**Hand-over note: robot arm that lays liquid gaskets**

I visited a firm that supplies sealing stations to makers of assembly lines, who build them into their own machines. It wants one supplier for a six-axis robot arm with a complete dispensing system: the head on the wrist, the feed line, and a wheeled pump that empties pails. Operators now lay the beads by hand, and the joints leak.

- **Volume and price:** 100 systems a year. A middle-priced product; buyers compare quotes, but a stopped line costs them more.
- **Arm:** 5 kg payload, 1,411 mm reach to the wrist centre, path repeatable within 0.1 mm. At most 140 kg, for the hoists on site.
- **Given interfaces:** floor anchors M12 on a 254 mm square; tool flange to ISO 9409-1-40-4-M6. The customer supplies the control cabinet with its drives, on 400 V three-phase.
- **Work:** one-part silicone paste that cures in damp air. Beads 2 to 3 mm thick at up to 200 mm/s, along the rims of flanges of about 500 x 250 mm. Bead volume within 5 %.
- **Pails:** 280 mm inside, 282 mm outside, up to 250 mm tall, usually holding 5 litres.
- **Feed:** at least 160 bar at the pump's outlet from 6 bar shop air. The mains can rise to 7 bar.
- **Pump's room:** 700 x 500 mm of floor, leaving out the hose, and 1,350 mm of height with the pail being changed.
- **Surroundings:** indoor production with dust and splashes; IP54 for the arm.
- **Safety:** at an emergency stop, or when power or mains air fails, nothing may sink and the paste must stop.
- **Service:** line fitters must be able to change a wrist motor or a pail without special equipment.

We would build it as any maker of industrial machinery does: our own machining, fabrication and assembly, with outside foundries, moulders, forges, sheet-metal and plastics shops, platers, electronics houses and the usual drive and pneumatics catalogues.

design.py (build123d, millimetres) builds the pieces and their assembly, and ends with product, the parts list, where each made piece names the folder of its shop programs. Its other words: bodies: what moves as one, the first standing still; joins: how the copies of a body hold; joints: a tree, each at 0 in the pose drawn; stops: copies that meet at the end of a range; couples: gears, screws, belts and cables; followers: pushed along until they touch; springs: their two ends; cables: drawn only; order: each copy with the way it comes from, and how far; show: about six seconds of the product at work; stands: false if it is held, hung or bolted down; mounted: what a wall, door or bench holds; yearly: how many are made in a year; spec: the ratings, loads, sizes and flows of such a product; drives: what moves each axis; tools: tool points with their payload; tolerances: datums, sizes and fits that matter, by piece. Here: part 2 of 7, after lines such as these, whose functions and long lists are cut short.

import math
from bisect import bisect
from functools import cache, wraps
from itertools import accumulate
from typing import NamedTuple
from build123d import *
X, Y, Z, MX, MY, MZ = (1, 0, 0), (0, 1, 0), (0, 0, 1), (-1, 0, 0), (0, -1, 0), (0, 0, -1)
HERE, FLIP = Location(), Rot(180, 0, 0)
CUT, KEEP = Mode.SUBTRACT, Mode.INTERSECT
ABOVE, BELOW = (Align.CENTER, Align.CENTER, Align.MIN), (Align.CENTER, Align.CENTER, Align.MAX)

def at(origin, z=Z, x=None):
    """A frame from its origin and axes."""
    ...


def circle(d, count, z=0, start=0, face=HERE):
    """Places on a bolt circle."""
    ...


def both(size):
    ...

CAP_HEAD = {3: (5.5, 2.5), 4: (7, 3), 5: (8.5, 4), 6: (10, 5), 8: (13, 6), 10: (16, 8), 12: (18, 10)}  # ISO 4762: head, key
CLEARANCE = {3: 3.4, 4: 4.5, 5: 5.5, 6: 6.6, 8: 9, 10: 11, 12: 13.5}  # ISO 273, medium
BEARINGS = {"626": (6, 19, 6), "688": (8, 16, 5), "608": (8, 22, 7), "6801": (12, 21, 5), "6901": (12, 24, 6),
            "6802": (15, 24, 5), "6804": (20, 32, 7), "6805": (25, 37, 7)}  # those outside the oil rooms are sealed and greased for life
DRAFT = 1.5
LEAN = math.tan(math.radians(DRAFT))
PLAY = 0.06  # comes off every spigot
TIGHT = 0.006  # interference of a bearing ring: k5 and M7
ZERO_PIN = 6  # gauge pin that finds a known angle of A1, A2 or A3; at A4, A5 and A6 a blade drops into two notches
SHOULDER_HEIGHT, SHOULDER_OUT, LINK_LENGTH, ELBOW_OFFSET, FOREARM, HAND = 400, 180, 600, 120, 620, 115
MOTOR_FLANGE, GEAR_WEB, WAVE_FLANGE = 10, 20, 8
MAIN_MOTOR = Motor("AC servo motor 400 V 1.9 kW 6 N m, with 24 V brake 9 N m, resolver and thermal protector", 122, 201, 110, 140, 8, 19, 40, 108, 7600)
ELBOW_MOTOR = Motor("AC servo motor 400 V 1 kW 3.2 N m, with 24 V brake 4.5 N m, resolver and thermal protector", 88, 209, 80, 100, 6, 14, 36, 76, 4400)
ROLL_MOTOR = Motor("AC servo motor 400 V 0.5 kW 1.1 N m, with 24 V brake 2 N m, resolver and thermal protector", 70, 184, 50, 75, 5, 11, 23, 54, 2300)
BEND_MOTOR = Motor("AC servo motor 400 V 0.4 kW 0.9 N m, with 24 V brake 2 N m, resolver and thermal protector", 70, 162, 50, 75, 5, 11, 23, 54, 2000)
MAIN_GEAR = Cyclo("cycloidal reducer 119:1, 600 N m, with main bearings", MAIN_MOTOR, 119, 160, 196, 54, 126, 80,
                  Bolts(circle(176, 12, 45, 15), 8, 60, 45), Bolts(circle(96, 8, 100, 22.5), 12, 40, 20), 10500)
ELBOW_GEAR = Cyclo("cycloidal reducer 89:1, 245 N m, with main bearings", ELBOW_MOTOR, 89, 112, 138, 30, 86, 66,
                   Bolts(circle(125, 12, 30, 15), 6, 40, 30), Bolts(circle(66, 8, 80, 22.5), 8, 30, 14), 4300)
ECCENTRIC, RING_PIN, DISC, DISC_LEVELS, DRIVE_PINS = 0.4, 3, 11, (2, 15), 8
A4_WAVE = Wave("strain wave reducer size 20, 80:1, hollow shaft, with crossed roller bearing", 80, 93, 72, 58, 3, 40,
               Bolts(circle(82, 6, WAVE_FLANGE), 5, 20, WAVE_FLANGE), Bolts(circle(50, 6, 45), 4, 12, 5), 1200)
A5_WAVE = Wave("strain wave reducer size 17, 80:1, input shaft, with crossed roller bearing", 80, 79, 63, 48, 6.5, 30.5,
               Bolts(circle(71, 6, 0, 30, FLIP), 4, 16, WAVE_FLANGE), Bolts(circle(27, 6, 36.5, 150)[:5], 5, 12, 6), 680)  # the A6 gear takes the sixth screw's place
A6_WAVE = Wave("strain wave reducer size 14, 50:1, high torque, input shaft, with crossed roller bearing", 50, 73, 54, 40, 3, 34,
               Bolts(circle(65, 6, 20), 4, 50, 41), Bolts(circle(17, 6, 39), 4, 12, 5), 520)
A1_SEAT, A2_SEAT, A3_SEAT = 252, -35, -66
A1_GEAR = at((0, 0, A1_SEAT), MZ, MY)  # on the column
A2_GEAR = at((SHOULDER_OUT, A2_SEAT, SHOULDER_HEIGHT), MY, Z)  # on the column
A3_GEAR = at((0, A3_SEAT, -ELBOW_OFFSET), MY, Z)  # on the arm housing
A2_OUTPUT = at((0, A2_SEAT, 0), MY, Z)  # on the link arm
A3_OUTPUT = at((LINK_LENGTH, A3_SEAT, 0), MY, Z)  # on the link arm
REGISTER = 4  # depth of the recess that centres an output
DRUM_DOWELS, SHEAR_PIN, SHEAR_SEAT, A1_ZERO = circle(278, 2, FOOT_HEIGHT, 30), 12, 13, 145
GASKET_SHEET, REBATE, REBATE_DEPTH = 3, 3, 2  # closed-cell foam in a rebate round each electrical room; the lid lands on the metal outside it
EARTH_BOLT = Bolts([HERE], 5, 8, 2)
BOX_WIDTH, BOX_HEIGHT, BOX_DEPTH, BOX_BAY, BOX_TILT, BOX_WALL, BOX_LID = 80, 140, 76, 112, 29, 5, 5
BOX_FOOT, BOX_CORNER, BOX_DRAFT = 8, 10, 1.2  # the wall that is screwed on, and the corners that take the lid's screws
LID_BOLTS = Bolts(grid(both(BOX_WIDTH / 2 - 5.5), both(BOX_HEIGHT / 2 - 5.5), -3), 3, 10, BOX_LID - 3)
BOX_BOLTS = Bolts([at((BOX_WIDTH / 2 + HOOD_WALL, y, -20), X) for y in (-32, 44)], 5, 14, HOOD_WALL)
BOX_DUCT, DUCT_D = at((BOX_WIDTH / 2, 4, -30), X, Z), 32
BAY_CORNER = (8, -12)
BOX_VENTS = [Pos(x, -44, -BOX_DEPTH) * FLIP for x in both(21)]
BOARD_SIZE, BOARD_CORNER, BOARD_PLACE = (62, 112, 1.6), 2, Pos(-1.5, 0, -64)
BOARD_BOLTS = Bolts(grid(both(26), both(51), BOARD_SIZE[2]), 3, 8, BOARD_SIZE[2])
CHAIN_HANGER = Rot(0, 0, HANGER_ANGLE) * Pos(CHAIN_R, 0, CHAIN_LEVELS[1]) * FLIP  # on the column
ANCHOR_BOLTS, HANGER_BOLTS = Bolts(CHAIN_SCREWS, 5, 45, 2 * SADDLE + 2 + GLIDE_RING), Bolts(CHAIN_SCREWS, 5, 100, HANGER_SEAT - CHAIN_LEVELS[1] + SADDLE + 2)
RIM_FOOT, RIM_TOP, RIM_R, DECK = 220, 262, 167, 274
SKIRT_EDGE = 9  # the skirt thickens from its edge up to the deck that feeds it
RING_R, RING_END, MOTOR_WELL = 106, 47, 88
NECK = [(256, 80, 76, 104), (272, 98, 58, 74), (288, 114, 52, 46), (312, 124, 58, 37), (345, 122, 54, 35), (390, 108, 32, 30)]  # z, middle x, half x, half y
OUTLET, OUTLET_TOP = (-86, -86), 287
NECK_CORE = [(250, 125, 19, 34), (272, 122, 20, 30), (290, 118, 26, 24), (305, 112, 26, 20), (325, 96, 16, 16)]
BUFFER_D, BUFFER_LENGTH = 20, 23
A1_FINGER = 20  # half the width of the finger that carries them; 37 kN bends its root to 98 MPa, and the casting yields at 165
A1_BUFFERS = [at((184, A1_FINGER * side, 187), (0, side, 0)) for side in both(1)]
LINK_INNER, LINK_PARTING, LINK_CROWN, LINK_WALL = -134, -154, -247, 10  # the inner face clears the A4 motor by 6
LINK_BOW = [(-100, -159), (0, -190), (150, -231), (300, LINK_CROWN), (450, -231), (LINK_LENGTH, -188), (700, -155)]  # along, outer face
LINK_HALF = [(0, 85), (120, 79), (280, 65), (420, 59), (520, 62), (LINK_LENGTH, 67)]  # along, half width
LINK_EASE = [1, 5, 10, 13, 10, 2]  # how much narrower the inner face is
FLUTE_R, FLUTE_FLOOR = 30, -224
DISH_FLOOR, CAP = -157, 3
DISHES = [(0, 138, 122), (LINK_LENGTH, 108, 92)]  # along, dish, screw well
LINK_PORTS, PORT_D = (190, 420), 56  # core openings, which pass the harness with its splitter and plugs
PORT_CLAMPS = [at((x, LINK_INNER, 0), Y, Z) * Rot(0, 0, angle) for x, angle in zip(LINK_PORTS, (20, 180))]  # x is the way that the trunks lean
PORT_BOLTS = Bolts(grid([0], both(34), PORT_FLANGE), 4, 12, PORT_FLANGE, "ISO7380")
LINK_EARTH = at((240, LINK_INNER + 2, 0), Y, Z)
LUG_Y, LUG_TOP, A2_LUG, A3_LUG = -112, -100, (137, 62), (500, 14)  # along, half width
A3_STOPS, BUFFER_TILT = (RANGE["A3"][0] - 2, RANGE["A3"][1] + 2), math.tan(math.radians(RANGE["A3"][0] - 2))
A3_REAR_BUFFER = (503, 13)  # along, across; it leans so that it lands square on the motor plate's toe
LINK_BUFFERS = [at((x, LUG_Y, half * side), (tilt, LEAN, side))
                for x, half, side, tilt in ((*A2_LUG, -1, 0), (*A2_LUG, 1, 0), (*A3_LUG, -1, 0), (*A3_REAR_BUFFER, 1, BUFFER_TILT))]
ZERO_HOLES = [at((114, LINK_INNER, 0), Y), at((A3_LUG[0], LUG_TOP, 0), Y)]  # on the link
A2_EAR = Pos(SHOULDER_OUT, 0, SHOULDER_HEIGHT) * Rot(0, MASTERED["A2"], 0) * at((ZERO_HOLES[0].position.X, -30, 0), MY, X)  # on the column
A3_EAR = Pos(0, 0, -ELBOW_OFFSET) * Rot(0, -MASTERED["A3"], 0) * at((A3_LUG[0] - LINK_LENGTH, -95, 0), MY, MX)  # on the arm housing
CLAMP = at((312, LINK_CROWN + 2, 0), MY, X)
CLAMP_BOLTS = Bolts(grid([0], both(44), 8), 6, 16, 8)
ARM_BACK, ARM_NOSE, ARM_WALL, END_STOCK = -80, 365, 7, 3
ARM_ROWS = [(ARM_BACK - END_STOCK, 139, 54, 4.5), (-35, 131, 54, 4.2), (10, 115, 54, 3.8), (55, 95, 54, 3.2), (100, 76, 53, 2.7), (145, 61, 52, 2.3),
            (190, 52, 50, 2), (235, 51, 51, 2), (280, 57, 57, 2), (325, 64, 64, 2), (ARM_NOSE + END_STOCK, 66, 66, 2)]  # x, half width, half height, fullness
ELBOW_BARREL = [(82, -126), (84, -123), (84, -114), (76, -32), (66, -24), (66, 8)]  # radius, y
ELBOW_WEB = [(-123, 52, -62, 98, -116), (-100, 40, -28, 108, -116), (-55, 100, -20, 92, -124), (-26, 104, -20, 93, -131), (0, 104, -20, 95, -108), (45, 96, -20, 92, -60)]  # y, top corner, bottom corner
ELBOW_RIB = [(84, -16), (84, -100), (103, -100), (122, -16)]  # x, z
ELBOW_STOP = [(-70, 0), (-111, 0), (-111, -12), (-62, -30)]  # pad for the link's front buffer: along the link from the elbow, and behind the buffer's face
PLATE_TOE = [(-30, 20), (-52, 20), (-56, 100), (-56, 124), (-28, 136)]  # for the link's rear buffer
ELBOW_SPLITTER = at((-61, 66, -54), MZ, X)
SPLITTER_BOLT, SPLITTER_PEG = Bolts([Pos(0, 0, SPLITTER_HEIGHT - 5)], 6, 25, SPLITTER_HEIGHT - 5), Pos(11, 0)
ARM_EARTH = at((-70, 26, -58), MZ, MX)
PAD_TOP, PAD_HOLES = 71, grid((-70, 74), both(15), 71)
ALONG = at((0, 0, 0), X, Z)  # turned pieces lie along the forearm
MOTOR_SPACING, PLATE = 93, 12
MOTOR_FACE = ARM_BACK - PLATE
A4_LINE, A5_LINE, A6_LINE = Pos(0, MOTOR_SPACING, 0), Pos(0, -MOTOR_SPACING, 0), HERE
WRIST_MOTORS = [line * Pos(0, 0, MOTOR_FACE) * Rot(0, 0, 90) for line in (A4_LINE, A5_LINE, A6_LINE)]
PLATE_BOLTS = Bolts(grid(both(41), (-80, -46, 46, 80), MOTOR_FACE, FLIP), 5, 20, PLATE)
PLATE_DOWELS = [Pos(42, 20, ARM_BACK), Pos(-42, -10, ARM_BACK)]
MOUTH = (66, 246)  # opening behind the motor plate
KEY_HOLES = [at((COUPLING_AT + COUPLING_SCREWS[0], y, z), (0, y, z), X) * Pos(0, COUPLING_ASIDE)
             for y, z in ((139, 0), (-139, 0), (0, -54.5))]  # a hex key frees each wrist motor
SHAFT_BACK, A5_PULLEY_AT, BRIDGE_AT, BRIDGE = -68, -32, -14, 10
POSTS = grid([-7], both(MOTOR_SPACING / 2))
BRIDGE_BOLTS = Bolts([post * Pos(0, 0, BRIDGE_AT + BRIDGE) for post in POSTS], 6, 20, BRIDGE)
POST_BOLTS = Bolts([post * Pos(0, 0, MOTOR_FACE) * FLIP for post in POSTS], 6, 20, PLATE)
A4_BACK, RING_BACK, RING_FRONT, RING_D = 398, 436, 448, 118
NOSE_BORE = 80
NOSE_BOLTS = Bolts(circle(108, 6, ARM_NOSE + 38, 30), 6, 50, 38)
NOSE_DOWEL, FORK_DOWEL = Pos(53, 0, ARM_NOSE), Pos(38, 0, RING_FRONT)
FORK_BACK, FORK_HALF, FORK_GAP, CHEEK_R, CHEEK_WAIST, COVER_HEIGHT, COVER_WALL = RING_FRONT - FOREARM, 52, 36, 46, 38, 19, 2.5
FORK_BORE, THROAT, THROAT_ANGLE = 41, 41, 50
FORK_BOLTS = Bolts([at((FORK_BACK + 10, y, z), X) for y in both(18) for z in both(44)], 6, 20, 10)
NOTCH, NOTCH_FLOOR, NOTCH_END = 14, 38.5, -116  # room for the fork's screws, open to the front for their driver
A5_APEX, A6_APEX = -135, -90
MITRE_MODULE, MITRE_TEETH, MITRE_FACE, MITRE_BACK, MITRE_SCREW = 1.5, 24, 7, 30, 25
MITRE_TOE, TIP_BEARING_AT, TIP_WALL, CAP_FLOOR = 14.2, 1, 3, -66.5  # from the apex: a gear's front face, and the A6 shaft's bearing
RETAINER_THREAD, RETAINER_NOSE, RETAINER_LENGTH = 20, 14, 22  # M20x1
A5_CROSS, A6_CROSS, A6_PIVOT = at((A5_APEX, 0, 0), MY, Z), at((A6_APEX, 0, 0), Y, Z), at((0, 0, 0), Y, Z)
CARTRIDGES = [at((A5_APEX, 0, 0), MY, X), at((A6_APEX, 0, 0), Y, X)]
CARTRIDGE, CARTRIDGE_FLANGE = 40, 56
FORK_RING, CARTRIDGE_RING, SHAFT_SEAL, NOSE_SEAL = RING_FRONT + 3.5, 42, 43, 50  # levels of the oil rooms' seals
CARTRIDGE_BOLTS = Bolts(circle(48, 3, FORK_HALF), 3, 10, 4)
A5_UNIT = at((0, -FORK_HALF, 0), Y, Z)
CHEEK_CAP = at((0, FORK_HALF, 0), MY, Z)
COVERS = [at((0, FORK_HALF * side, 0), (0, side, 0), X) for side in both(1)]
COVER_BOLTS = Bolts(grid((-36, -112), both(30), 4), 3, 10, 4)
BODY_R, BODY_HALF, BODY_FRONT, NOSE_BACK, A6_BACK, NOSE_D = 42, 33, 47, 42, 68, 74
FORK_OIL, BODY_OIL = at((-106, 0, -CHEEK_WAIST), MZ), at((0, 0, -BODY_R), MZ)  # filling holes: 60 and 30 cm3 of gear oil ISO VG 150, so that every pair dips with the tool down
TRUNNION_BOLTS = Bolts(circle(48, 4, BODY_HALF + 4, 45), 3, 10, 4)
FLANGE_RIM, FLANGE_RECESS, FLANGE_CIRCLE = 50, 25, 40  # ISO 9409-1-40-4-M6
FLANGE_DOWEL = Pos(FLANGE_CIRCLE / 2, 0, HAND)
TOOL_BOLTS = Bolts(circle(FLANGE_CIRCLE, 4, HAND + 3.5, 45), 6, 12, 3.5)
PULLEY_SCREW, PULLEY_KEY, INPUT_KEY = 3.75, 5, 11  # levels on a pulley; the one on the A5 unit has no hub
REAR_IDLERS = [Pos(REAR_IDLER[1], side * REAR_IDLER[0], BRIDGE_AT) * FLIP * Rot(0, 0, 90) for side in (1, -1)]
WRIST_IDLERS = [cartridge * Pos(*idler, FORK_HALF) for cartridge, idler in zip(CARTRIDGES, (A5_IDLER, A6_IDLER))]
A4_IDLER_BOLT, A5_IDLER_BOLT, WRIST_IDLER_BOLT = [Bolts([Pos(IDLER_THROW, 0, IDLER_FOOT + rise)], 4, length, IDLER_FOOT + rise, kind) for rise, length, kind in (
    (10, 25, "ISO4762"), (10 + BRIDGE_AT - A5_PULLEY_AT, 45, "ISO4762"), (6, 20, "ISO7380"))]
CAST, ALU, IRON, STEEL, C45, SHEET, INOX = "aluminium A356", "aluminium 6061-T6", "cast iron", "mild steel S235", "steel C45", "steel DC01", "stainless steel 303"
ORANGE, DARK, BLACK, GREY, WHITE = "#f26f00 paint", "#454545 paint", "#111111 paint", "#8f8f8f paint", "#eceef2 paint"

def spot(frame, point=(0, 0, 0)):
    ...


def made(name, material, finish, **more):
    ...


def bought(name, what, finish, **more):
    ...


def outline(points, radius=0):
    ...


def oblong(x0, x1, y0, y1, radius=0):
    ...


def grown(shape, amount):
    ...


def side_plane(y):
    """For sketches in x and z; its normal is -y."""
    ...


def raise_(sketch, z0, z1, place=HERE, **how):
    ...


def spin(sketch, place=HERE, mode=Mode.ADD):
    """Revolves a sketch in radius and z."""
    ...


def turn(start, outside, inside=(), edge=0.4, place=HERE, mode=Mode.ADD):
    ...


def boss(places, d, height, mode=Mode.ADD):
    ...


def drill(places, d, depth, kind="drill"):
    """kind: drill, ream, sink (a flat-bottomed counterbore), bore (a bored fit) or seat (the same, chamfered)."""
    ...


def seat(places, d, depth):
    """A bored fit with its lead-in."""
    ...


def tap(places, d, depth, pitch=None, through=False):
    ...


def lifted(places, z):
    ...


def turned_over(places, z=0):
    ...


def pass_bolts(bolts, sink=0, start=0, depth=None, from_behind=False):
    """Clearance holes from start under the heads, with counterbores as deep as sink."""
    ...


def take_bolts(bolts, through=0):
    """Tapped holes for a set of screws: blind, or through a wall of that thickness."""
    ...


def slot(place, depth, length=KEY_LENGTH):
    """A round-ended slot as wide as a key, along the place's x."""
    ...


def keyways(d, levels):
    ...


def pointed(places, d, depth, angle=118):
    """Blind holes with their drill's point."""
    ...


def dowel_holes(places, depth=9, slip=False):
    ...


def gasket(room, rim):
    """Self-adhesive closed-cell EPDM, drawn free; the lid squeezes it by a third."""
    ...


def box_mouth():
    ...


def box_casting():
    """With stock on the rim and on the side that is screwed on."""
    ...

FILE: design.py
@cache
def box_room():
    """A ledge in each corner carries the board."""
    w, h, (x, y) = BOX_WIDTH / 2 - BOX_WALL - 2, BOX_HEIGHT / 2 - BOX_WALL - 2, BAY_CORNER
    posts = lifted(BOARD_BOLTS.on(BOARD_PLACE).places, -BOARD_BOLTS.grip)
    with BuildPart() as part:
        raise_(box_mouth(), END_STOCK - BOX_LID, BOX_WALL - BOX_DEPTH, taper=BOX_DRAFT)
        for post in posts:
            sides = [sorted((-5 * math.copysign(1, v), 20 * math.copysign(1, v))) for v in spot(post)[:2]]
            raise_(oblong(*sides[0], *sides[1], 4), 0, -12, post, taper=-3, mode=CUT)
        bay = [(-w, y + BOX_WALL), (x - BOX_WALL, y + BOX_WALL), (x - BOX_WALL, h), (-21, h), (-21, 44), (-w, 44)]
        raise_(outline(bay, 3), BOX_WALL - BOX_DEPTH, BOX_WALL - BOX_BAY, taper=BOX_DRAFT)
        for vent in BOX_VENTS:
            turn(-BOX_WALL, [(14, 8, 10)], edge=0, place=vent * Pos(-math.copysign(2, vent.position.X), -5))
    return part.part


@made("Board box", CAST, GREY)
def make_board_box():
    """Screens the board and sheds its heat. It is bedded on the earthed connector housing in flange sealant, and bonded to it by its screws."""
    board_bolts = BOARD_BOLTS.on(BOARD_PLACE)
    with BuildPart() as part:
        add(box_casting())
        add(box_room(), mode=CUT)
        raise_(oblong(-BOX_WIDTH, BOX_WIDTH / 2, *both(BOX_HEIGHT)), -2 * BOX_BAY, -BOX_LID, mode=KEEP)
        raise_(grown(box_mouth(), REBATE), -BOX_LID - REBATE_DEPTH, 0, mode=CUT)
        take_bolts(LID_BOLTS)
        take_bolts(board_bolts)
        take_bolts(BOX_BOLTS, through=BOX_FOOT + 1)
        drill([BOX_DUCT], DUCT_D, BOX_FOOT + 1.5, "sink")
    return part.part


@made("Box lid", ALU, GREY)
def make_box_lid():
    with BuildPart() as part:
        raise_(oblong(*both(BOX_WIDTH / 2), *both(BOX_HEIGHT / 2), 4), -BOX_LID, 0)
        pass_bolts(LID_BOLTS, sink=BOX_LID - LID_BOLTS.grip)
    return part.part


@made("Lid gasket", "foam", "black rubber")
def make_lid_gasket():
    return gasket(box_mouth(), Pos(0, 0, -BOX_LID))


@made("Resolver board", "FR4", "green plastic")
def make_resolver_board():
    with BuildPart() as part:
        Box(*BOARD_SIZE, align=ABOVE)
        chamfer(part.edges().filter_by(Axis.Z), BOARD_CORNER)
        drill(BOARD_BOLTS.places, 3.2, BOARD_SIZE[2])
    return part.part


# ---------------------------------------------------------------- column
def neck_section(z, x, half_x, half_y):
    with BuildSketch() as sketch:
        Ellipse(half_x, half_y)
    return Pos(x, 4, z) * sketch.sketch


def neck_loft(rows):
    loft([neck_section(*row) for row in rows])


def zero_ear():
    """Outline of a cast ear for a gauge pin; +x points away from the axis."""
    return outline([(-26, -15), (9, -8), (9, 8), (-26, 15)], 5)


@cache
def column_skin():
    """Parted on y = 0."""
    shoulder = at((SHOULDER_OUT, 0, SHOULDER_HEIGHT), Y)
    with BuildSketch() as ring:
        with BuildLine():
            crown = ThreePointArc((RING_R - 2.5, A2_SEAT + 2), (RING_R, 0), (RING_R - 5, RING_END))
            Polyline(crown @ 1, (0, RING_END), (0, A2_SEAT + 2), crown @ 0)
        make_face()
        fillet(ring.vertices().group_by(Axis.Y)[-1].sort_by(Axis.X)[-1], 8)
    with BuildPart() as part:
        spin(outline([(0, RIM_FOOT), (RIM_R, RIM_FOOT), (RIM_R - 1, 236), (RIM_R - 7, RIM_TOP), (100, DECK), (0, DECK + 6)]))
        neck_loft(NECK)
        spin(ring.sketch, shoulder)
        turn(-END_STOCK - 1, [(MAIN_GEAR.flange + 2, END_STOCK, MAIN_GEAR.flange)], edge=0, place=A2_GEAR)
        turn(A2_SEAT + GEAR_WEB, [(2 * MOTOR_WELL - 12, -10, 2 * MOTOR_WELL - 4), (2 * MOTOR_WELL - 4, 80, 2 * MOTOR_WELL + 2)], edge=0, place=shoulder, mode=CUT)
        nose = outline([(150, 222), (170, 222), (170, 211), (206, 211), (206, 240), (198, 254), (172, 263), (150, 266)], 2)
        for side in both(1):
            extrude(side_plane(0) * nose, 46 * side, taper=DRAFT)
            extrude(side_plane(0) * oblong(171, 205, 174, 216, 2), A1_FINGER * side, taper=DRAFT)  # finger of the A1 stop
        extrude(side_plane(-20) * outline([(90, 221), (153, 221), (153, 253), (120, 265), (90, 265)], 3), 101, taper=DRAFT)  # front stop of A2
        extrude(side_plane(0) * outline([(-24, 256), (84, 256), (58, 291), (-24, 291)], 4), 128, taper=DRAFT)
        extrude(side_plane(-96) * oblong(-22, 54, 280, 311, 3), 29, taper=DRAFT)  # rear stop of A2
        extrude(side_plane(0) * oblong(-113, -58, 254, OUTLET_TOP, 4), 113, taper=DRAFT)  # harness outlet
        extrude(side_plane(-150) * oblong(-31, 31, 221, 260, 3), 19, taper=DRAFT)  # pads for the lifting tackle
        extrude(side_plane(150) * oblong(-31, 31, 221, 258, 3), -34, taper=DRAFT)
        for height in (30, -10):
            extrude(A2_EAR * Pos(0, 0, -30) * zero_ear(), height, taper=DRAFT)
    return part.part


@cache
def column_room(stock=0):
    seat_r = MAIN_GEAR.flange / 2
    with BuildPart() as part:
        spin(outline([(0, RIM_FOOT - 1), (RIM_R - SKIRT_EDGE, RIM_FOOT - 1), (RIM_R - 16, 246), (RIM_R - 22, 252), (seat_r + 5, A1_SEAT + 4),
                      (seat_r, A1_SEAT + 1), (seat_r, A1_SEAT - stock), (0, A1_SEAT - stock)]))
        neck_loft(NECK_CORE)
    return part.part


@made("Column", CAST, ORANGE)
def make_column():
    with BuildPart() as part:
        add(column_skin())
        add(column_room(), mode=CUT)
        boss([A2_GEAR], MAIN_GEAR.flange + 6, 60, CUT)
        seat([A1_GEAR], MAIN_GEAR.pilot, 42)
        seat([A2_GEAR], MAIN_GEAR.pilot, GEAR_WEB + 1)
        take_bolts(MAIN_GEAR.case_bolts.on(A1_GEAR, A2_GEAR))
        drill([Pos(*OUTLET, A1_SEAT) * FLIP], DUCT_D, 36, "sink")
        tap([at((18, -169, z), MY) for z in (231, 250)], 8, 8)
        tap([at((-13, -169, z), MY) for z in (231, 250)], 5, 8)
        tap(A1_BUFFERS, 6, 10)
        hanger = HANGER_BOLTS.on(CHAIN_HANGER)
        drill(lifted(hanger.places, 5 - hanger.grip), 14, 5, "sink")
        take_bolts(hanger)
        drill([Pos(-A1_ZERO, 0, A1_SEAT - 8) * FLIP], 11, 10, "sink")
        drill([Pos(-A1_ZERO, 0, A1_SEAT + 2) * FLIP], ZERO_PIN, 12, "ream")
        drill([A2_EAR], ZERO_PIN, 40, "ream")
    return part.part


# ---------------------------------------------------------------- link arm
def link_plan(insets):
    """The link's outline, drawn in by one inset for each row."""
    edge = [(x, half - inset) for (x, half), inset in zip(LINK_HALF, insets)]
    (_, low), (_, high) = edge[0], edge[-1]
    flank = Edge.make_spline([Vector(p) for p in edge], tangents=[X, X])
    turns = [math.radians(angle) for angle in range(0, 90, 15)]
    half = [Vector(-low * math.cos(t), low * math.sin(t)) for t in turns] + [flank @ (k / 20) for k in range(21)]
    half += [Vector(LINK_LENGTH + high * math.cos(t), high * math.sin(t)) for t in turns[::-1]]
    ring = half + [Vector(p.X, -p.Y) for p in half[-2:0:-1]]
    steps = [22] * 6 + [30] * 20 + [17.5] * 6
    with BuildSketch() as sketch:
        with BuildLine():
            add(Edge.make_spline(ring, periodic=True, parameters=[0, *accumulate(steps + steps[::-1])]))
        make_face()
    return sketch.sketch


def link_bow(inset):
    """Keeps what lies inside the bowed outer face."""
    with BuildSketch() as sketch:
        with BuildLine():
            bow = Spline(*[(x, y + inset) for x, y in LINK_BOW])
            Polyline(bow @ 1, (LINK_BOW[-1][0], 0), (LINK_BOW[0][0], 0), bow @ 0)
        make_face()
    extrude(sketch.sketch, 150, both=True, mode=KEEP)


def link_flute(inset):
    boss([at((0, FLUTE_FLOOR - FLUTE_R, 0), X, MY)], 2 * (FLUTE_R + inset), LINK_LENGTH, CUT)


@cache
def link_skin():
    """Parted on the crease along its flanks."""
    rows = len(LINK_HALF)
    with BuildPart() as part:
        loft([side_plane(LINK_INNER) * link_plan(LINK_EASE), side_plane(LINK_PARTING) * link_plan([0] * rows),
              side_plane(LINK_CROWN - 3) * link_plan([2.5] * rows)], ruled=True)
        link_bow(0)
        fillet(part.faces().sort_by(Axis.Y)[0].edges(), 6)
        link_flute(0)
        hub = 2 * LINK_HALF[0][1] - 4
        turn(MAIN_GEAR.length - REGISTER, [(hub - 1.3, A2_SEAT - LINK_INNER + 1, hub)], edge=0, place=A2_OUTPUT)
        hub = 2 * LINK_HALF[-1][1] - 8
        turn(ELBOW_GEAR.length - REGISTER, [(hub - 1, A3_SEAT - LINK_INNER + 1, hub)], edge=0, place=A3_OUTPUT)
        flare = (LUG_Y - LINK_INNER + 1) * LEAN
        for (x, half), (rear_x, rear), tilt in ((A2_LUG, A2_LUG, 0), (A3_LUG, A3_REAR_BUFFER, BUFFER_TILT)):
            lug = [(x - 13, -half - flare), (x + 13, -half - flare), *[(end, rear + flare + (rear_x - end) * tilt) for end in (x + 13, x - 13)]]
            extrude(side_plane(LINK_INNER - 1) * outline(lug, 2), LINK_INNER - 1 - LUG_TOP, taper=DRAFT)
        for x, dish, _ in DISHES:
            turn(0, [(dish, 80, dish + 6)], edge=0, place=at((x, DISH_FLOOR, 0), MY), mode=CUT)
    return part.part


@cache
def link_room():
    rows = len(LINK_HALF)
    with BuildPart() as part:
        loft([side_plane(LINK_INNER - LINK_WALL) * link_plan([LINK_WALL + 0.7 * ease for ease in LINK_EASE]),
              side_plane(LINK_PARTING) * link_plan([LINK_WALL] * rows), side_plane(LINK_CROWN) * link_plan([LINK_WALL + 2.5] * rows)], ruled=True)
        link_bow(LINK_WALL)
        link_flute(LINK_WALL)
        for x, dish, _ in DISHES:
            boss([at((x, 0, 0), MY)], dish + 2 * LINK_WALL + 4, 300, CUT)
        boss([at((x, LINK_INNER + 10, 0), MY) for x in LINK_PORTS], PORT_D, 30)
    return part.part


@made("Link arm", CAST, ORANGE)
def make_link_arm():
    with BuildPart() as part:
        add(link_skin())
        add(link_room(), mode=CUT)
        for (x, _, well), gear, output in zip(DISHES, (MAIN_GEAR, ELBOW_GEAR), (A2_OUTPUT, A3_OUTPUT)):
            bolts = gear.output_bolts.on(output)
            seat(turned_over([output], gear.length - REGISTER), gear.output, REGISTER)
            seat([at((x, DISH_FLOOR, 0), MY)], well, bolts.places[0].position.Y - DISH_FLOOR)
            pass_bolts(bolts, from_behind=True)
        tap(LINK_BUFFERS, 6, 10)
        drill(ZERO_HOLES, ZERO_PIN, 6, "ream")
        take_bolts(EARTH_BOLT.on(LINK_EARTH), through=LINK_WALL)
        take_bolts(PORT_BOLTS.on(*PORT_CLAMPS), through=LINK_WALL)
        raise_(oblong(-70, 70, -80, 80), 0, 5, CLAMP, mode=CUT)
        take_bolts(CLAMP_BOLTS.on(CLAMP), through=12)
    return part.part


def dish_cap(dish, well):
    """An O-ring holds it in the screw well; a blade goes under its rim."""
    skirt = well - 0.3
    with BuildPart() as part:
        turn(-8, [(skirt, -5.4), (well - 3.1, -2.6), (skirt, 0), (dish - 8, 1.2), (dish - 2, CAP)], [(well - 10, 0), (0, CAP)], edge=0.5)
    return part.part


@made("Shoulder cap", "acetal (POM)", "#f26f00 plastic")
def make_shoulder_cap():
    return dish_cap(*DISHES[0][1:])


@made("Elbow cap", "acetal (POM)", "#f26f00 plastic")
def make_elbow_cap():
    return dish_cap(*DISHES[1][1:])


@made("Conduit holder", "PA12", "black plastic")
def make_conduit_holder():
    with BuildPart() as part:
        raise_(oblong(-39, 39, -33, 33, 2), 0, 23)
        raise_(oblong(-16, 16, -56, 56, 3), 0, 15)
        raise_(oblong(-42, 42, -36, 36, 2), 0, 8)
        for x in both(28):
            raise_(oblong(x - 11, x + 11, -33, 33, 2), 23, 91)
        boss([at((-45, 0, 57), X)], 42, 90, CUT)  # for a user's conduit
        drill(lifted(CLAMP_BOLTS.places, 7), 11.5, 8)
        drill(CLAMP_BOLTS.places, 9, CLAMP_BOLTS.grip)
    return part.part


@bought("Holder sleeve", "flanged, knurled compression sleeve 6.6 x 9 x 8", "zinc steel")
def make_holder_sleeve():
    with BuildPart() as part:
        turn(-CLAMP_BOLTS.grip, [(9.08, -1), (11, 0)], [(CLEARANCE[6], 0)], 0)
    return part.part


# ---------------------------------------------------------------- arm housing
def arm_section(half_width, half_height, fullness):
    """Across the forearm: x is up, y across. Top and bottom fall away from the middle by the draft."""
    fine = []
    for k in range(201):
        y = half_width * math.cos(k * math.pi / 400) ** (2 / fullness) if k < 200 else 0
        crown = 0.012 * (fullness - 2) * y
        fine.append(Vector((half_height - crown) * math.sin(k * math.pi / 400) ** (2 / fullness), -y))
    run = [0, *accumulate((b - a).length for a, b in zip(fine, fine[1:]))]
    quarter = [fine[bisect(run, run[-1] * k / 9) - 1] for k in range(9)] + [fine[-1]]
    half = quarter + [Vector(p.X, -p.Y) for p in quarter[-2:0:-1]]
    with BuildSketch() as sketch:
        with BuildLine():
            add(Edge.make_spline(half + [-p for p in half], periodic=True, parameters=list(range(2 * len(half) + 1))))
        make_face()
    return sketch.sketch


def arm_loft(wall):
    loft([ALONG * Pos(0, 0, x) * arm_section(width - wall * 1.05, height - wall, fullness) for x, width, height, fullness in ARM_ROWS])


@cache
def arm_skin():
    """Parted on y = 0, with stock on both ends."""
    elbow = at((0, 0, -ELBOW_OFFSET), Y, MZ)
    with BuildPart() as part:
        arm_loft(0)
        spin(outline([(0, ELBOW_BARREL[0][1]), *ELBOW_BARREL, (0, ELBOW_BARREL[-1][1])]), elbow)
        loft([side_plane(y) * outline([(-44, top), (-44, low), (toe, low), (brow, top)], 6) for y, brow, top, toe, low in ELBOW_WEB], ruled=True)
        stop = Pos(0, 0, -ELBOW_OFFSET) * Rot(0, -A3_STOPS[1], 0) * Pos(0, 0, -A3_LUG[1] - BUFFER_LENGTH)
        extrude(stop * (side_plane(-98) * outline(ELBOW_STOP, 3)), 24, taper=DRAFT)
        raise_(zero_ear(), -24, 0, A3_EAR, taper=DRAFT)
        extrude(side_plane(0) * outline(ELBOW_RIB, 4), 40, taper=DRAFT)
        raise_(outline([(ARM_BACK + 1, -26), (-56, -26), (-12, 0), (-56, 26), (ARM_BACK + 1, 26)], 8), 48, PAD_TOP, taper=4)
        raise_(oblong(61, 87, -30, 30, 11), 48, PAD_TOP, taper=6)
        boss([ELBOW_SPLITTER], 32, -10)
        boss(lifted([ARM_EARTH], -EARTH_BOLT.grip), 14, -8)
    return part.part


@cache
def arm_room():
    """The hollow, with its mouths at both ends."""
    with BuildPart() as part:
        arm_loft(ARM_WALL)
        raise_(oblong(-99, 99, -200, 200), ARM_BACK + 16, ARM_NOSE - 20, ALONG, mode=KEEP)
        raise_(oblong(*both(MOUTH[0] / 2), *both(MOUTH[1] / 2), 30), ARM_BACK - 50, ARM_BACK + 17, ALONG)
        boss([ALONG * Pos(0, 0, ARM_NOSE - 21)], NOSE_BORE - 6, 70)
        boss([A3_GEAR * Pos(0, 0, -GEAR_WEB)], ELBOW_GEAR.flange + 22, 100, CUT)
        boss([ELBOW_SPLITTER], 18, -18, CUT)
    return part.part


@cache
def elbow_wells(stock=0):
    """Room for the A3 reducer on one side of the web, and for its motor on the other."""
    with BuildPart() as part:
        turn(-220, [(ELBOW_GEAR.pilot + 8, -GEAR_WEB, ELBOW_GEAR.pilot + 3), (ELBOW_GEAR.pilot - 6, stock), (ELBOW_GEAR.flange + 6 - 2 * stock, 90)], edge=0, place=A3_GEAR)
    return part.part


@made("Arm housing", CAST, ORANGE)
def make_arm_housing():
    with BuildPart() as part:
        add(arm_skin())
        add(arm_room(), mode=CUT)
        add(elbow_wells(), mode=CUT)
        raise_(oblong(-300, 300, -300, 300), ARM_BACK, ARM_NOSE, ALONG, mode=KEEP)
        seat([A3_GEAR], ELBOW_GEAR.pilot, GEAR_WEB + 1)
        seat([ALONG * Pos(0, 0, ARM_NOSE)], NOSE_BORE, 21)
        take_bolts(ELBOW_GEAR.case_bolts.on(A3_GEAR))
        take_bolts(NOSE_BOLTS.on(ALONG))
        take_bolts(PLATE_BOLTS.on(ALONG))
        drill([ALONG * place * FLIP for place in PLATE_DOWELS], 5, 10, "ream")
        tap(PAD_HOLES, 8, 12)
        drill(KEY_HOLES, 4, 24)
        take_bolts(EARTH_BOLT.on(ARM_EARTH))
        take_bolts(SPLITTER_BOLT.on(ELBOW_SPLITTER))
        pointed([ELBOW_SPLITTER * SPLITTER_PEG], 4.3, 3.5)
        drill([A3_EAR], ZERO_PIN, 24, "ream")
        dowel_holes([ALONG * NOSE_DOWEL])
    return part.part


@made("Motor plate", ALU, ORANGE)
def make_motor_plate():
    with BuildPart() as part:
        raise_(arm_section(*ARM_ROWS[0][1:]), MOTOR_FACE, ARM_BACK)
        raise_(outline(PLATE_TOE[::-1]), MOTOR_FACE, ARM_BACK)
        seat(turned_over(WRIST_MOTORS), ROLL_MOTOR.pilot, PLATE)
        take_bolts(ROLL_MOTOR.bolts.on(*WRIST_MOTORS), through=PLATE)
        pass_bolts(PLATE_BOLTS)
        drill(turned_over(PLATE_DOWELS, -PLATE), 5.03, PLATE, "ream")
        pass_bolts(POST_BOLTS)
        drill(lifted(POSTS, ARM_BACK), 16, 2, "seat")
    return part.part


# ---------------------------------------------------------------- wrist
@made("Wrist housing", ALU, ORANGE)
def make_wrist_housing():
    nose_d, front = 2 * ARM_ROWS[-1][1], RING_BACK - 1
    with BuildPart() as part:
        turn(ARM_NOSE - 5, [(NOSE_BORE - PLAY, ARM_NOSE), (nose_d, ARM_NOSE + 20), (nose_d, front, RING_D + 4)],
             [(A4_WAVE.body, A4_BACK), (A4_WAVE.flange + 1, front)])
        take_bolts(A4_WAVE.case_bolts.on(Pos(0, 0, A4_BACK)))
        pass_bolts(NOSE_BOLTS, sink=front - ARM_NOSE - NOSE_BOLTS.grip)
        dowel_holes([NOSE_DOWEL * FLIP], slip=True)
        slot(at((-RING_D / 2 - 3, 0, front - 2), MX, Z), 3)  # zero notch of A4
    return part.part


def ring_groove(d, z):
    """Steps of a spigot up to the end of the groove for an O-ring of 1.5 mm."""
    return (d - PLAY, z - 1.1), (d - 2.4, z + 1.1)


@made("Roll flange", ALU, "#f05400 paint")
def make_roll_flange():
    """Carries the fork on the A4 output, shuts its oil room, and holds the front bearing and the seal of the A5 tube."""
    output, end = A4_BACK + A4_WAVE.length, FOREARM + A5_APEX - MITRE_BACK
    _, outer, width = BEARINGS["6802"]
    with BuildPart() as part:
        turn(RING_BACK, [(RING_D + 2, RING_FRONT - 4), (RING_D + 2, RING_FRONT, RING_D - 4), *ring_groove(FORK_BORE, FORK_RING), (FORK_BORE - PLAY, end)],
             [(A4_WAVE.output, output), (18, end - width - 4), (21, end - width), (outer - TIGHT, end)])
        pass_bolts(A4_WAVE.output_bolts.on(Pos(0, 0, A4_BACK)), sink=RING_FRONT - output - A4_WAVE.output_bolts.grip)
        take_bolts(FORK_BOLTS.on(ALONG.inverse() * Pos(FOREARM, 0, 0)), through=RING_FRONT - RING_BACK)
        dowel_holes([FORK_DOWEL])
        slot(at((-RING_D / 2 - 1, 0, RING_BACK + 2), MX, Z), 1)  # zero notch of A4
    return part.part


def cheek_side(tail):
    """Side view of a cheek: round about A5, a waist, then the given points toward the neck."""
    shoulder = (-CHEEK_R * math.sin(math.radians(20)), CHEEK_R * math.cos(math.radians(20)))
    with BuildSketch() as sketch:
        with BuildLine():
            ThreePointArc(shoulder, (CHEEK_R, 0), (shoulder[0], -shoulder[1]))
            for side in both(1):
                points = [(x, side * z) for x, z in [(-50, CHEEK_WAIST), *tail]]
                TangentArc(points[0], (shoulder[0], side * shoulder[1]), tangent=(1, 0))
                Line(points[0], points[1])
                TangentArc(points[1], points[2], tangent=(-1, 0))
            if tail[-1][1]:
                Line(tail[-1], (tail[-1][0], -tail[-1][1]))
        make_face()
    return sketch.sketch

@cache
def fork_casting():
    """Parted on z = 0, with stock on the back and on both sides."""
    back, wide, lean = FORK_BACK - END_STOCK, FORK_HALF + END_STOCK, 60 * LEAN
    slope = math.radians(THROAT_ANGLE)
    throat = [(-(THROAT + z * math.cos(slope)) / math.sin(slope), z) for z in (60, 8)]
    with BuildPart() as gap:
        extrude(side_plane(50) * outline([(60, 60), *throat, (throat[1][0] + 0.5, 0), *[(x, -z) for x, z in throat[::-1]], (60, -60)]), 100)
        waisted = [(FORK_GAP + lean, -60), (FORK_GAP, 0), (FORK_GAP + lean, 60)]
        extrude(Plane.YZ * outline(waisted + [(-y, -z) for y, z in waisted]), 200, both=True, mode=KEEP)
    with BuildPart() as part:
        extrude(side_plane(60) * cheek_side([(-108, CHEEK_WAIST), (back - 2, 56)]), 120)
        barrelled = [(wide - lean, -60), (wide, 0), (wide - lean, 60)]
        extrude(Plane.YZ * outline(barrelled + [(-y, -z) for y, z in barrelled]), 200, both=True, mode=KEEP)
        spin(outline([(0, back - 1), (53, back - 1), (74, -120), (74, 60), (0, 60)]), ALONG, KEEP)
        extrude(side_plane(70) * outline([(60, 60), (back + lean, 60), (back, 0), (back + lean, -60), (60, -60)]), 140, mode=KEEP)
        add(gap.part, mode=CUT)
        turn(CHEEK_WAIST - 1, [(15, CHEEK_WAIST + 6, 13)], place=Pos(-96, -40, 0))
    return part.part


def oil_hole(place, wall):
    tap([place], 8, 10, 1)
    drill([place], 5, wall)


@made("Wrist fork", CAST, ORANGE)
def make_wrist_fork():
    _, outer, width = BEARINGS["626"]
    back, throat, bearing = at((FORK_BACK, 0, 0), MX), at((CAP_FLOOR + 7, 0, 0), X), at((A6_APEX - TIP_BEARING_AT, 0, 0), X)
    floor = bearing.position.X - width - TIP_WALL
    with BuildPart() as part:
        add(fork_casting())
        raise_(oblong(FORK_BACK, 60, *both(FORK_HALF)), -70, 70, mode=KEEP)
        seat([back], FORK_BORE, 10)
        drill([back], FORK_BORE - 0.5, floor - FORK_BACK, "sink")
        drill([at((floor, 0, 0), MX)], outer - 3, TIP_WALL + 1, "sink")
        drill([throat], 22, 7, "bore")
        drill(lifted([throat], -7), outer + 0.1, CAP_FLOOR - bearing.position.X, "bore")
        tap(lifted([throat], -7), RETAINER_THREAD, CAP_FLOOR - bearing.position.X - RETAINER_NOSE + 2.5, 1)
        drill([bearing], outer - TIGHT, width, "bore")
        dowel_holes([Pos(-FOREARM, 0, 0) * ALONG * FORK_DOWEL * FLIP], slip=True)
        oil_hole(FORK_OIL, 20)
        slot(at((0, FORK_GAP + 3, -CHEEK_R), MZ, Y), 1.5)  # zero notch of A5
        pass_bolts(FORK_BOLTS, from_behind=True)
        for place in FORK_BOLTS.places:
            x, y, z = place.position
            raise_(oblong(x, NOTCH_END, y - NOTCH / 2, y + NOTCH / 2, 3.2), math.copysign(NOTCH_FLOOR, z), math.copysign(60, z), mode=CUT)
        mouths = lifted(CARTRIDGES, FORK_HALF)
        drill(mouths, CARTRIDGE_FLANGE + 1, CARTRIDGE_BOLTS.grip, "sink")
        seat(lifted(mouths, -CARTRIDGE_BOLTS.grip), CARTRIDGE, 36.5)
        take_bolts(CARTRIDGE_BOLTS.on(*CARTRIDGES))
        cheeks = turned_over([A5_UNIT, CHEEK_CAP])
        drill(cheeks, A5_WAVE.flange + 1, WAVE_FLANGE, "sink")
        seat(lifted(cheeks, -WAVE_FLANGE), A5_WAVE.body, FORK_HALF - FORK_GAP - WAVE_FLANGE + 0.5)
        take_bolts(A5_WAVE.case_bolts.on(A5_UNIT, CHEEK_CAP), through=FORK_HALF - FORK_GAP - WAVE_FLANGE)
        take_bolts(COVER_BOLTS.on(*COVERS))
        take_bolts(WRIST_IDLER_BOLT.on(*WRIST_IDLERS))
    return part.part


@made("Cheek cover", "PA12", ORANGE)
def make_cheek_cover():
    """Its rim is bedded in flange sealant."""
    with BuildPart() as room:
        with BuildSketch():
            add(cheek_side([(-128, CHEEK_WAIST), (-128 - CHEEK_WAIST, 0)]))
            offset(amount=-COVER_WALL)
        extrude(amount=COVER_HEIGHT - COVER_WALL)
        chamfer(room.edges().group_by(Axis.Z)[-1], 2.5)
    with BuildPart() as part:
        extrude(cheek_side([(-128, CHEEK_WAIST), (-128 - CHEEK_WAIST, 0)]), COVER_HEIGHT)
        fillet(part.edges().group_by(Axis.Z)[-1], 7)
        add(room.part, mode=CUT)
        boss(lifted(COVER_BOLTS.places, -COVER_BOLTS.grip), 11, COVER_HEIGHT - 1.5)
        pass_bolts(COVER_BOLTS, sink=COVER_HEIGHT)
    return part.part


@made("Wrist body", ALU, ORANGE)
def make_wrist_body():
    """An oil room: the A5 output, the trunnion and the nose shut it, each on flange sealant."""
    output = A5_WAVE.length - FORK_HALF
    with BuildPart() as part:
        with BuildSketch(side_plane(BODY_HALF)) as side:
            Circle(BODY_R)
            add(oblong(0, BODY_FRONT, *both(NOSE_D / 2 + 0.5)))
            fillet([v for v in side.vertices() if 0 < v.X < BODY_R], 30)
        extrude(amount=2 * BODY_HALF)
        drill([at((0, -BODY_HALF, 0), MY)], A5_WAVE.body + 2, BODY_HALF + output - 1.5, "sink")
        seat([at((0, output - 1.5, 0), MY)], A5_WAVE.output, 1.5)
        seat([at((0, BODY_HALF, 0), Y)], CARTRIDGE, 6)
        drill([at((0, BODY_HALF, 0), Y)], CARTRIDGE - 1, BODY_HALF - output - A5_WAVE.output_bolts.grip, "sink")
        seat([at((BODY_FRONT, 0, 0), X)], CARTRIDGE + 1, 6)
        drill([at((BODY_FRONT, 0, 0), X)], CARTRIDGE, BODY_FRONT - 11, "sink")
        pass_bolts(A5_WAVE.output_bolts.on(A5_UNIT), from_behind=True)
        take_bolts(TRUNNION_BOLTS.on(A6_PIVOT))
        take_bolts(A6_WAVE.case_bolts.on(ALONG * Pos(0, 0, A6_BACK)))
        oil_hole(BODY_OIL, 24)
        slot(at((0, BODY_HALF - 2, -BODY_R), MZ, Y), 1)  # zero notch of A5
    return part.part


@made("Wrist nose", ALU, ORANGE)
def make_wrist_nose():
    _, outer, width = BEARINGS["608"]
    with BuildPart() as part:
        turn(NOSE_BACK, [(CARTRIDGE + 1 - PLAY, BODY_FRONT), (NOSE_D - 2.5, BODY_FRONT + 8), (NOSE_D - 2.5, A6_BACK - 4, NOSE_D), (NOSE_D, A6_BACK)],
             [(outer - TIGHT, NOSE_BACK + width), (outer - 3, NOSE_SEAL), (12, NOSE_SEAL + 3), (10, NOSE_SEAL + 5), (A6_WAVE.body, A6_BACK)])
        pass_bolts(A6_WAVE.case_bolts.on(Pos(0, 0, A6_BACK)), start=20)
    return part.part


@made("Nose cap", ALU, ORANGE)
def make_nose_cap():
    with BuildPart() as part:
        turn(WAVE_FLANGE, [(NOSE_D, 20), (57.5, A6_WAVE.length - 3)], [(A6_WAVE.body + 0.2, A6_WAVE.length - 3)])
        pass_bolts(A6_WAVE.case_bolts, depth=12)
        slot(at((-NOSE_D / 2, 0, 18), MX, Z), 1)  # zero notch of A6
    return part.part


@made("Tool flange", C45, "blackened steel")
def make_tool_flange():
    output = A6_BACK + A6_WAVE.length
    with BuildPart() as part:
        turn(output - 1.5, [(FLANGE_RIM, HAND)], [(A6_WAVE.output, output), (0, output + A6_WAVE.output_bolts.grip), (FLANGE_RECESS, HAND)])
        pass_bolts(A6_WAVE.output_bolts.on(Pos(0, 0, A6_BACK)))
        tap(lifted(TOOL_BOLTS.places, -TOOL_BOLTS.grip), 6, HAND - output + 1.5, through=True)
        drill([FLANGE_DOWEL], 6, 8, "ream")
        slot(at((-FLANGE_RIM / 2, 0, output + 0.5), MX, Z), 1)  # zero notch of A6
    return part.part


# ---------------------------------------------------------------- servo motors, bought
def motor_rooms(m):
    """Levels of the front bearing, winding, rear bearing, brake and resolver, from the flange backward."""
    return [-round(share * m.length) for share in (0.02, 0.08, 0.62, 0.68, 0.84, 0.96)]


def motor_housing(m):
    half, flute = m.width / 2, m.bolt_circle / math.sqrt(8) - CAP_HEAD[m.screw][0] / 2 - 1.2
    corner = [Vector(half, flute - 2.5), Vector(half - 2.5, flute), Vector(flute + 2, flute), Vector(flute, flute + 2), Vector(flute, half - 2.5), Vector(flute - 2.5, half)]
    front, winding, rear, brake, _, end = motor_rooms(m)
    with BuildPart() as part:
        raise_(oblong(*both(half), *both(half)), -MOTOR_FLANGE, 0)
        boss([HERE], m.bolt_circle + 2 * m.screw, -MOTOR_FLANGE, KEEP)
        raise_(outline([tuple(p.rotate(Axis.Z, 90 * k))[:2] for k in range(4) for p in corner]), -m.length, -MOTOR_FLANGE)
        turn(0, [(m.pilot - 0.03, 3)])
        if m is MAIN_MOTOR:
            turn(-m.length - 14, [(32, -m.length)], edge=2)  # cap over the shaft's free end
        boss([Pos(0, 0, 3)], m.shaft + 0.1, end - 3, CUT)
        turn(end, [(m.bore, brake), (2.4 * m.shaft, rear), (m.bore, winding), (2.4 * m.shaft, front)], edge=0, mode=CUT)
        boss(m.sockets, 0.22 * m.width, -9)
        pass_bolts(m.bolts)
    return part.part


def motor_stator(m):
    _, winding, rear, *_ = motor_rooms(m)
    with BuildPart() as part:
        turn(rear + 2, [(m.bore - 8, rear + 12), (m.bore, winding - 12), (m.bore - 8, winding - 2)], [(0.56 * m.bore + 1, winding - 2)], edge=1)
    return part.part


def motor_rotor(m):
    _, winding, rear, _, _, end = motor_rooms(m)
    with BuildPart() as part:
        turn(end + 1, [(m.shaft, rear), (m.shaft + 4, rear + 12), (0.56 * m.bore, winding - 12), (m.shaft + 4, winding), (m.shaft, m.shaft_length)])
        if m in (MAIN_MOTOR, ELBOW_MOTOR):
            raise_(oblong(0, m.shaft / 2 + 2, -2.5, 2.5), 8, m.shaft_length - 3)  # key
    return part.part


def ring_part(inner, outer, z0, z1, edge=0.3):
    with BuildPart() as part:
        turn(z0, [(outer, z1)], [(inner, z1)], edge)
    return part.part


def servo(title, m):
    """Functions for the parts of one motor: housing, stator, brake, resolver, rotor, bearing."""
    front, winding, _, brake, resolver, end = motor_rooms(m)
    parts = [("housing", "#3a3a3a paint", 0.264, lambda: motor_housing(m)),
             ("stator", "copper", 0.4, lambda: motor_stator(m)),
             ("brake", "blackened steel", 0.1, lambda: ring_part(m.shaft + 0.4, m.bore, resolver + 6, brake, 1)),
             ("resolver", "steel", 0.02, lambda: ring_part(m.shaft + 0.6, 37, end, resolver - 2, 1)),
             ("rotor", "steel", 0.2, lambda: motor_rotor(m)),
             ("bearing", "steel", 0.008, lambda: ring_part(m.shaft + 0.04, 2.4 * m.shaft, 0, 9))]
    return [bought(f"{title} {name}", m.name, finish, grams=round(share * m.grams))(build) for name, finish, share, build in parts]


def motor_bearings(m, *frames):
    _, winding, rear, *_ = motor_rooms(m)
    return [frame * Pos(0, 0, z) for frame in frames for z in (winding, rear - 9)]


make_main_motor_housing, make_main_motor_stator, make_main_motor_brake, make_main_motor_resolver, make_main_motor_rotor, make_main_motor_bearing = servo("Main motor", MAIN_MOTOR)
make_elbow_motor_housing, make_elbow_motor_stator, make_elbow_motor_brake, make_elbow_motor_resolver, make_elbow_motor_rotor, make_elbow_motor_bearing = servo("Elbow motor", ELBOW_MOTOR)
make_roll_motor_housing, make_roll_motor_stator, make_roll_motor_brake, make_roll_motor_resolver, make_roll_motor_rotor, make_roll_motor_bearing = servo("Roll motor", ROLL_MOTOR)
make_bend_motor_housing, make_bend_motor_stator, make_bend_motor_brake, make_bend_motor_resolver, make_bend_motor_rotor, make_bend_motor_bearing = servo("Bend motor", BEND_MOTOR)


# ---------------------------------------------------------------- cycloidal reducers, bought
def pin_circle(g):
    return g.output + 8


def drive_pins(g, z):
    return circle(0.66 * g.output, DRIVE_PINS, z)


def cyclo_case(g):
    """Motor flange, ring with every second pin, and the seat of the main bearings."""
    ring_top, bearing_d, grip = DISC_LEVELS[1] + DISC + 2, g.output + 18, g.case_bolts.grip
    waist = [(g.flange - 6, 16)] if g.flange_top > grip else []
    with BuildPart() as part:
        turn(-GEAR_WEB, [(g.pilot - PLAY, 0), *waist, (g.flange, g.flange_top), (g.pilot, g.length - REGISTER - 2)],
             [(g.motor.pilot, 4 - GEAR_WEB), (g.motor.shaft + 11.1, 0), (pin_circle(g), ring_top), (bearing_d, g.length - REGISTER - 2)], 0.8)
        boss(circle(pin_circle(g), (g.ratio + 1) // 2), RING_PIN, ring_top - 1)
        pass_bolts(g.case_bolts, sink=g.flange_top - grip)
        take_bolts(g.motor.bolts.on(Pos(0, 0, -GEAR_WEB)))
    return part.part


def cyclo_carrier(g):
    with BuildPart() as part:
        turn(DISC_LEVELS[1] + DISC + 3, [(g.output - PLAY, g.length)], [(g.motor.shaft + 11.1, 40), (0, g.length)], 0.8)
        boss(drive_pins(g, 1), 0.12 * g.output, DISC_LEVELS[1] + DISC + 2)
        take_bolts(g.output_bolts)
    return part.part


def cyclo_eccentric(g):
    with BuildPart() as part:
        turn(5 - GEAR_WEB, [(g.motor.shaft + 11, 0.05), (g.motor.shaft + 17, DISC_LEVELS[0]), (g.motor.shaft + 11, 39.9)])
        for z, side in zip(DISC_LEVELS, (1, -1)):
            boss([Pos(side * ECCENTRIC, 0, z)], g.motor.shaft + 23, DISC)
        boss([Pos(0, 0, -GEAR_WEB)], g.motor.shaft, g.motor.shaft_length + 1, CUT)
        raise_(oblong(0, g.motor.shaft / 2 + 2.2, -2.5, 2.5), -GEAR_WEB, g.motor.shaft_length - GEAR_WEB, mode=CUT)
    return part.part


def cyclo_disc(g):
    """A curtate epicycloid, drawn in by the pins' radius and their play."""
    def rim(t):
        r, pins = pin_circle(g) / 2, g.ratio + 1
        first, second = Vector(math.cos(t), math.sin(t)), Vector(math.cos(pins * t), math.sin(pins * t))
        return first * r - second * ECCENTRIC - (first * r - second * ECCENTRIC * pins).normalized() * (RING_PIN / 2 + 0.12)

    lobe = 2 * math.pi / g.ratio
    with BuildPart() as part:
        with BuildSketch():
            with BuildLine():
                add([Edge.make_three_point_arc(*[rim((k + step) * lobe) for step in steps]) for k in range(g.ratio) for steps in ((-0.13, 0, 0.13), (0.13, 0.5, 0.87))])
            make_face()
        extrude(amount=DISC)
        boss([HERE], g.motor.shaft + 23.06, DISC, CUT)
        boss(drive_pins(g, 0), 0.12 * g.output + 2 * ECCENTRIC + 0.1, DISC, CUT)
    return part.part


def cyclo(title, g):
    """Functions for the parts of one reducer: case, carrier, eccentric, disc, main bearing, lip seal."""
    parts = [("case", "#3c3c3c paint", 0.44, lambda: cyclo_case(g)),
             ("carrier", "steel", 0.28, lambda: cyclo_carrier(g)),
             ("eccentric", "steel", 0.03, lambda: cyclo_eccentric(g)),
             ("disc", "steel", 0.08, lambda: cyclo_disc(g)),
             ("main bearing", "steel", 0.04, lambda: ring_part(g.output, g.output + 18, 0, 10)),
             ("lip seal", "black rubber", 0.005, lambda: ring_part(g.output - PLAY, g.output + 18, g.length - 12, g.length - 7))]
    return [bought(f"{title} {name}", g.name, finish, grams=round(share * g.grams))(build) for name, finish, share, build in parts]


def cyclo_bearings(g, *frames):
    return [frame * Pos(0, 0, z) for frame in frames for z in (DISC_LEVELS[1] + DISC + 2, g.length - 23)]


make_main_gear_case, make_main_gear_carrier, make_main_gear_eccentric, make_main_gear_disc, make_main_gear_main_bearing, make_main_gear_lip_seal = cyclo("Main gear", MAIN_GEAR)
make_elbow_gear_case, make_elbow_gear_carrier, make_elbow_gear_eccentric, make_elbow_gear_disc, make_elbow_gear_main_bearing, make_elbow_gear_lip_seal = cyclo("Elbow gear", ELBOW_GEAR)


# ---------------------------------------------------------------- strain wave units, bought
def wave_case(w):
    """Circular spline and outer ring of the crossed roller bearing."""
    with BuildPart() as part:
        turn(-w.behind, [(w.output + 6 if w is A5_WAVE else w.body - PLAY, 0), (w.flange, WAVE_FLANGE), (w.body - PLAY, w.length - 3)],
             [(28.1 if w is A4_WAVE else 8.1, 2), (w.output - 4, w.length - 11), (w.output + 6.1, w.length - 6), (w.output, w.length - 3)])
        drill([Pos(place.position.X, place.position.Y, WAVE_FLANGE) for place in w.case_bolts.places], CLEARANCE[w.case_bolts.d], WAVE_FLANGE)
    return part.part


def wave_flexspline(w):
    """The thin cup, with the bearing's inner ring as the output flange."""
    with BuildPart() as part:
        turn(2.5, [(w.output - 4.4, w.length - 10.95), (w.output + 6, w.length - 6.05), (w.output - PLAY, w.length)],
             [(w.output - 6, w.length - 10), (21 if w is A4_WAVE else 0, w.length)], 0.3)
        take_bolts(w.output_bolts)
    return part.part


def wave_generator(w):
    cam = (w.output - 6.2, 11)
    with BuildPart() as part:
        if w is A4_WAVE:
            turn(-12, [(33, -3.05), (28, 2.1), cam, (28, 22)], [(20, 22)])
            raise_(oblong(10 - 0.8, 11, -5, 5), -10, 22)  # flat in the bore
        elif w is A5_WAVE:
            turn(-16, [(8, 2.1), cam])
            keyways(8, [-INPUT_KEY])
        else:
            turn(14 - A6_BACK, [(8 + TIGHT, 2.1), cam])
            keyways(8, [MITRE_SCREW - A6_BACK])
    return part.part


def wave(title, w):
    parts = [("circular spline", 0.62, lambda: wave_case(w)), ("flexspline", 0.19 if w is A4_WAVE else 0.25, lambda: wave_flexspline(w)), ("wave generator", 0.15, lambda: wave_generator(w))]
    return [bought(f"{title} {name}", w.name, "steel", grams=round(share * w.grams))(build) for name, share, build in parts]


make_a4_circular_spline, make_a4_flexspline, make_a4_wave_generator = wave("A4", A4_WAVE)
make_a5_circular_spline, make_a5_flexspline, make_a5_wave_generator = wave("A5", A5_WAVE)
make_a6_circular_spline, make_a6_flexspline, make_a6_wave_generator = wave("A6", A6_WAVE)


# ---------------------------------------------------------------- the wrist's drive train
@made("Bearing bridge", ALU, "aluminium")
def make_bearing_bridge():
    with BuildPart() as part:
        end = MOTOR_SPACING + 16
        raise_(outline([(-22, -end), (15, -end), (29, -62), (29, 62), (15, end), (-22, end)], 16), BRIDGE_AT, BRIDGE_AT + BRIDGE)
        for lines, size in (([A4_LINE, A5_LINE], "608"), ([A6_LINE], "6804")):
            _, outer, width = BEARINGS[size]
            drill(turned_over(lines, BRIDGE_AT), outer - 3, BRIDGE, "sink")
            seat(turned_over(lines, BRIDGE_AT), outer - TIGHT, width)
        drill(turned_over(POSTS, BRIDGE_AT), 16, 2, "seat")
        pass_bolts(BRIDGE_BOLTS, from_behind=True)
        take_bolts(A4_IDLER_BOLT.on(*REAR_IDLERS), through=BRIDGE)
    return part.part


@made("Bridge post", C45, "blackened steel")
def make_bridge_post():
    with BuildPart() as part:
        turn(ARM_BACK - 2, [(16 - PLAY, BRIDGE_AT + 2)])
        tap([Pos(0, 0, BRIDGE_AT + 2), Pos(0, 0, ARM_BACK - 2) * FLIP], 6, 15)
        drill([at((8, 0, ARM_BACK + 33), X)], 5, 16)  # for a tommy bar
    return part.part
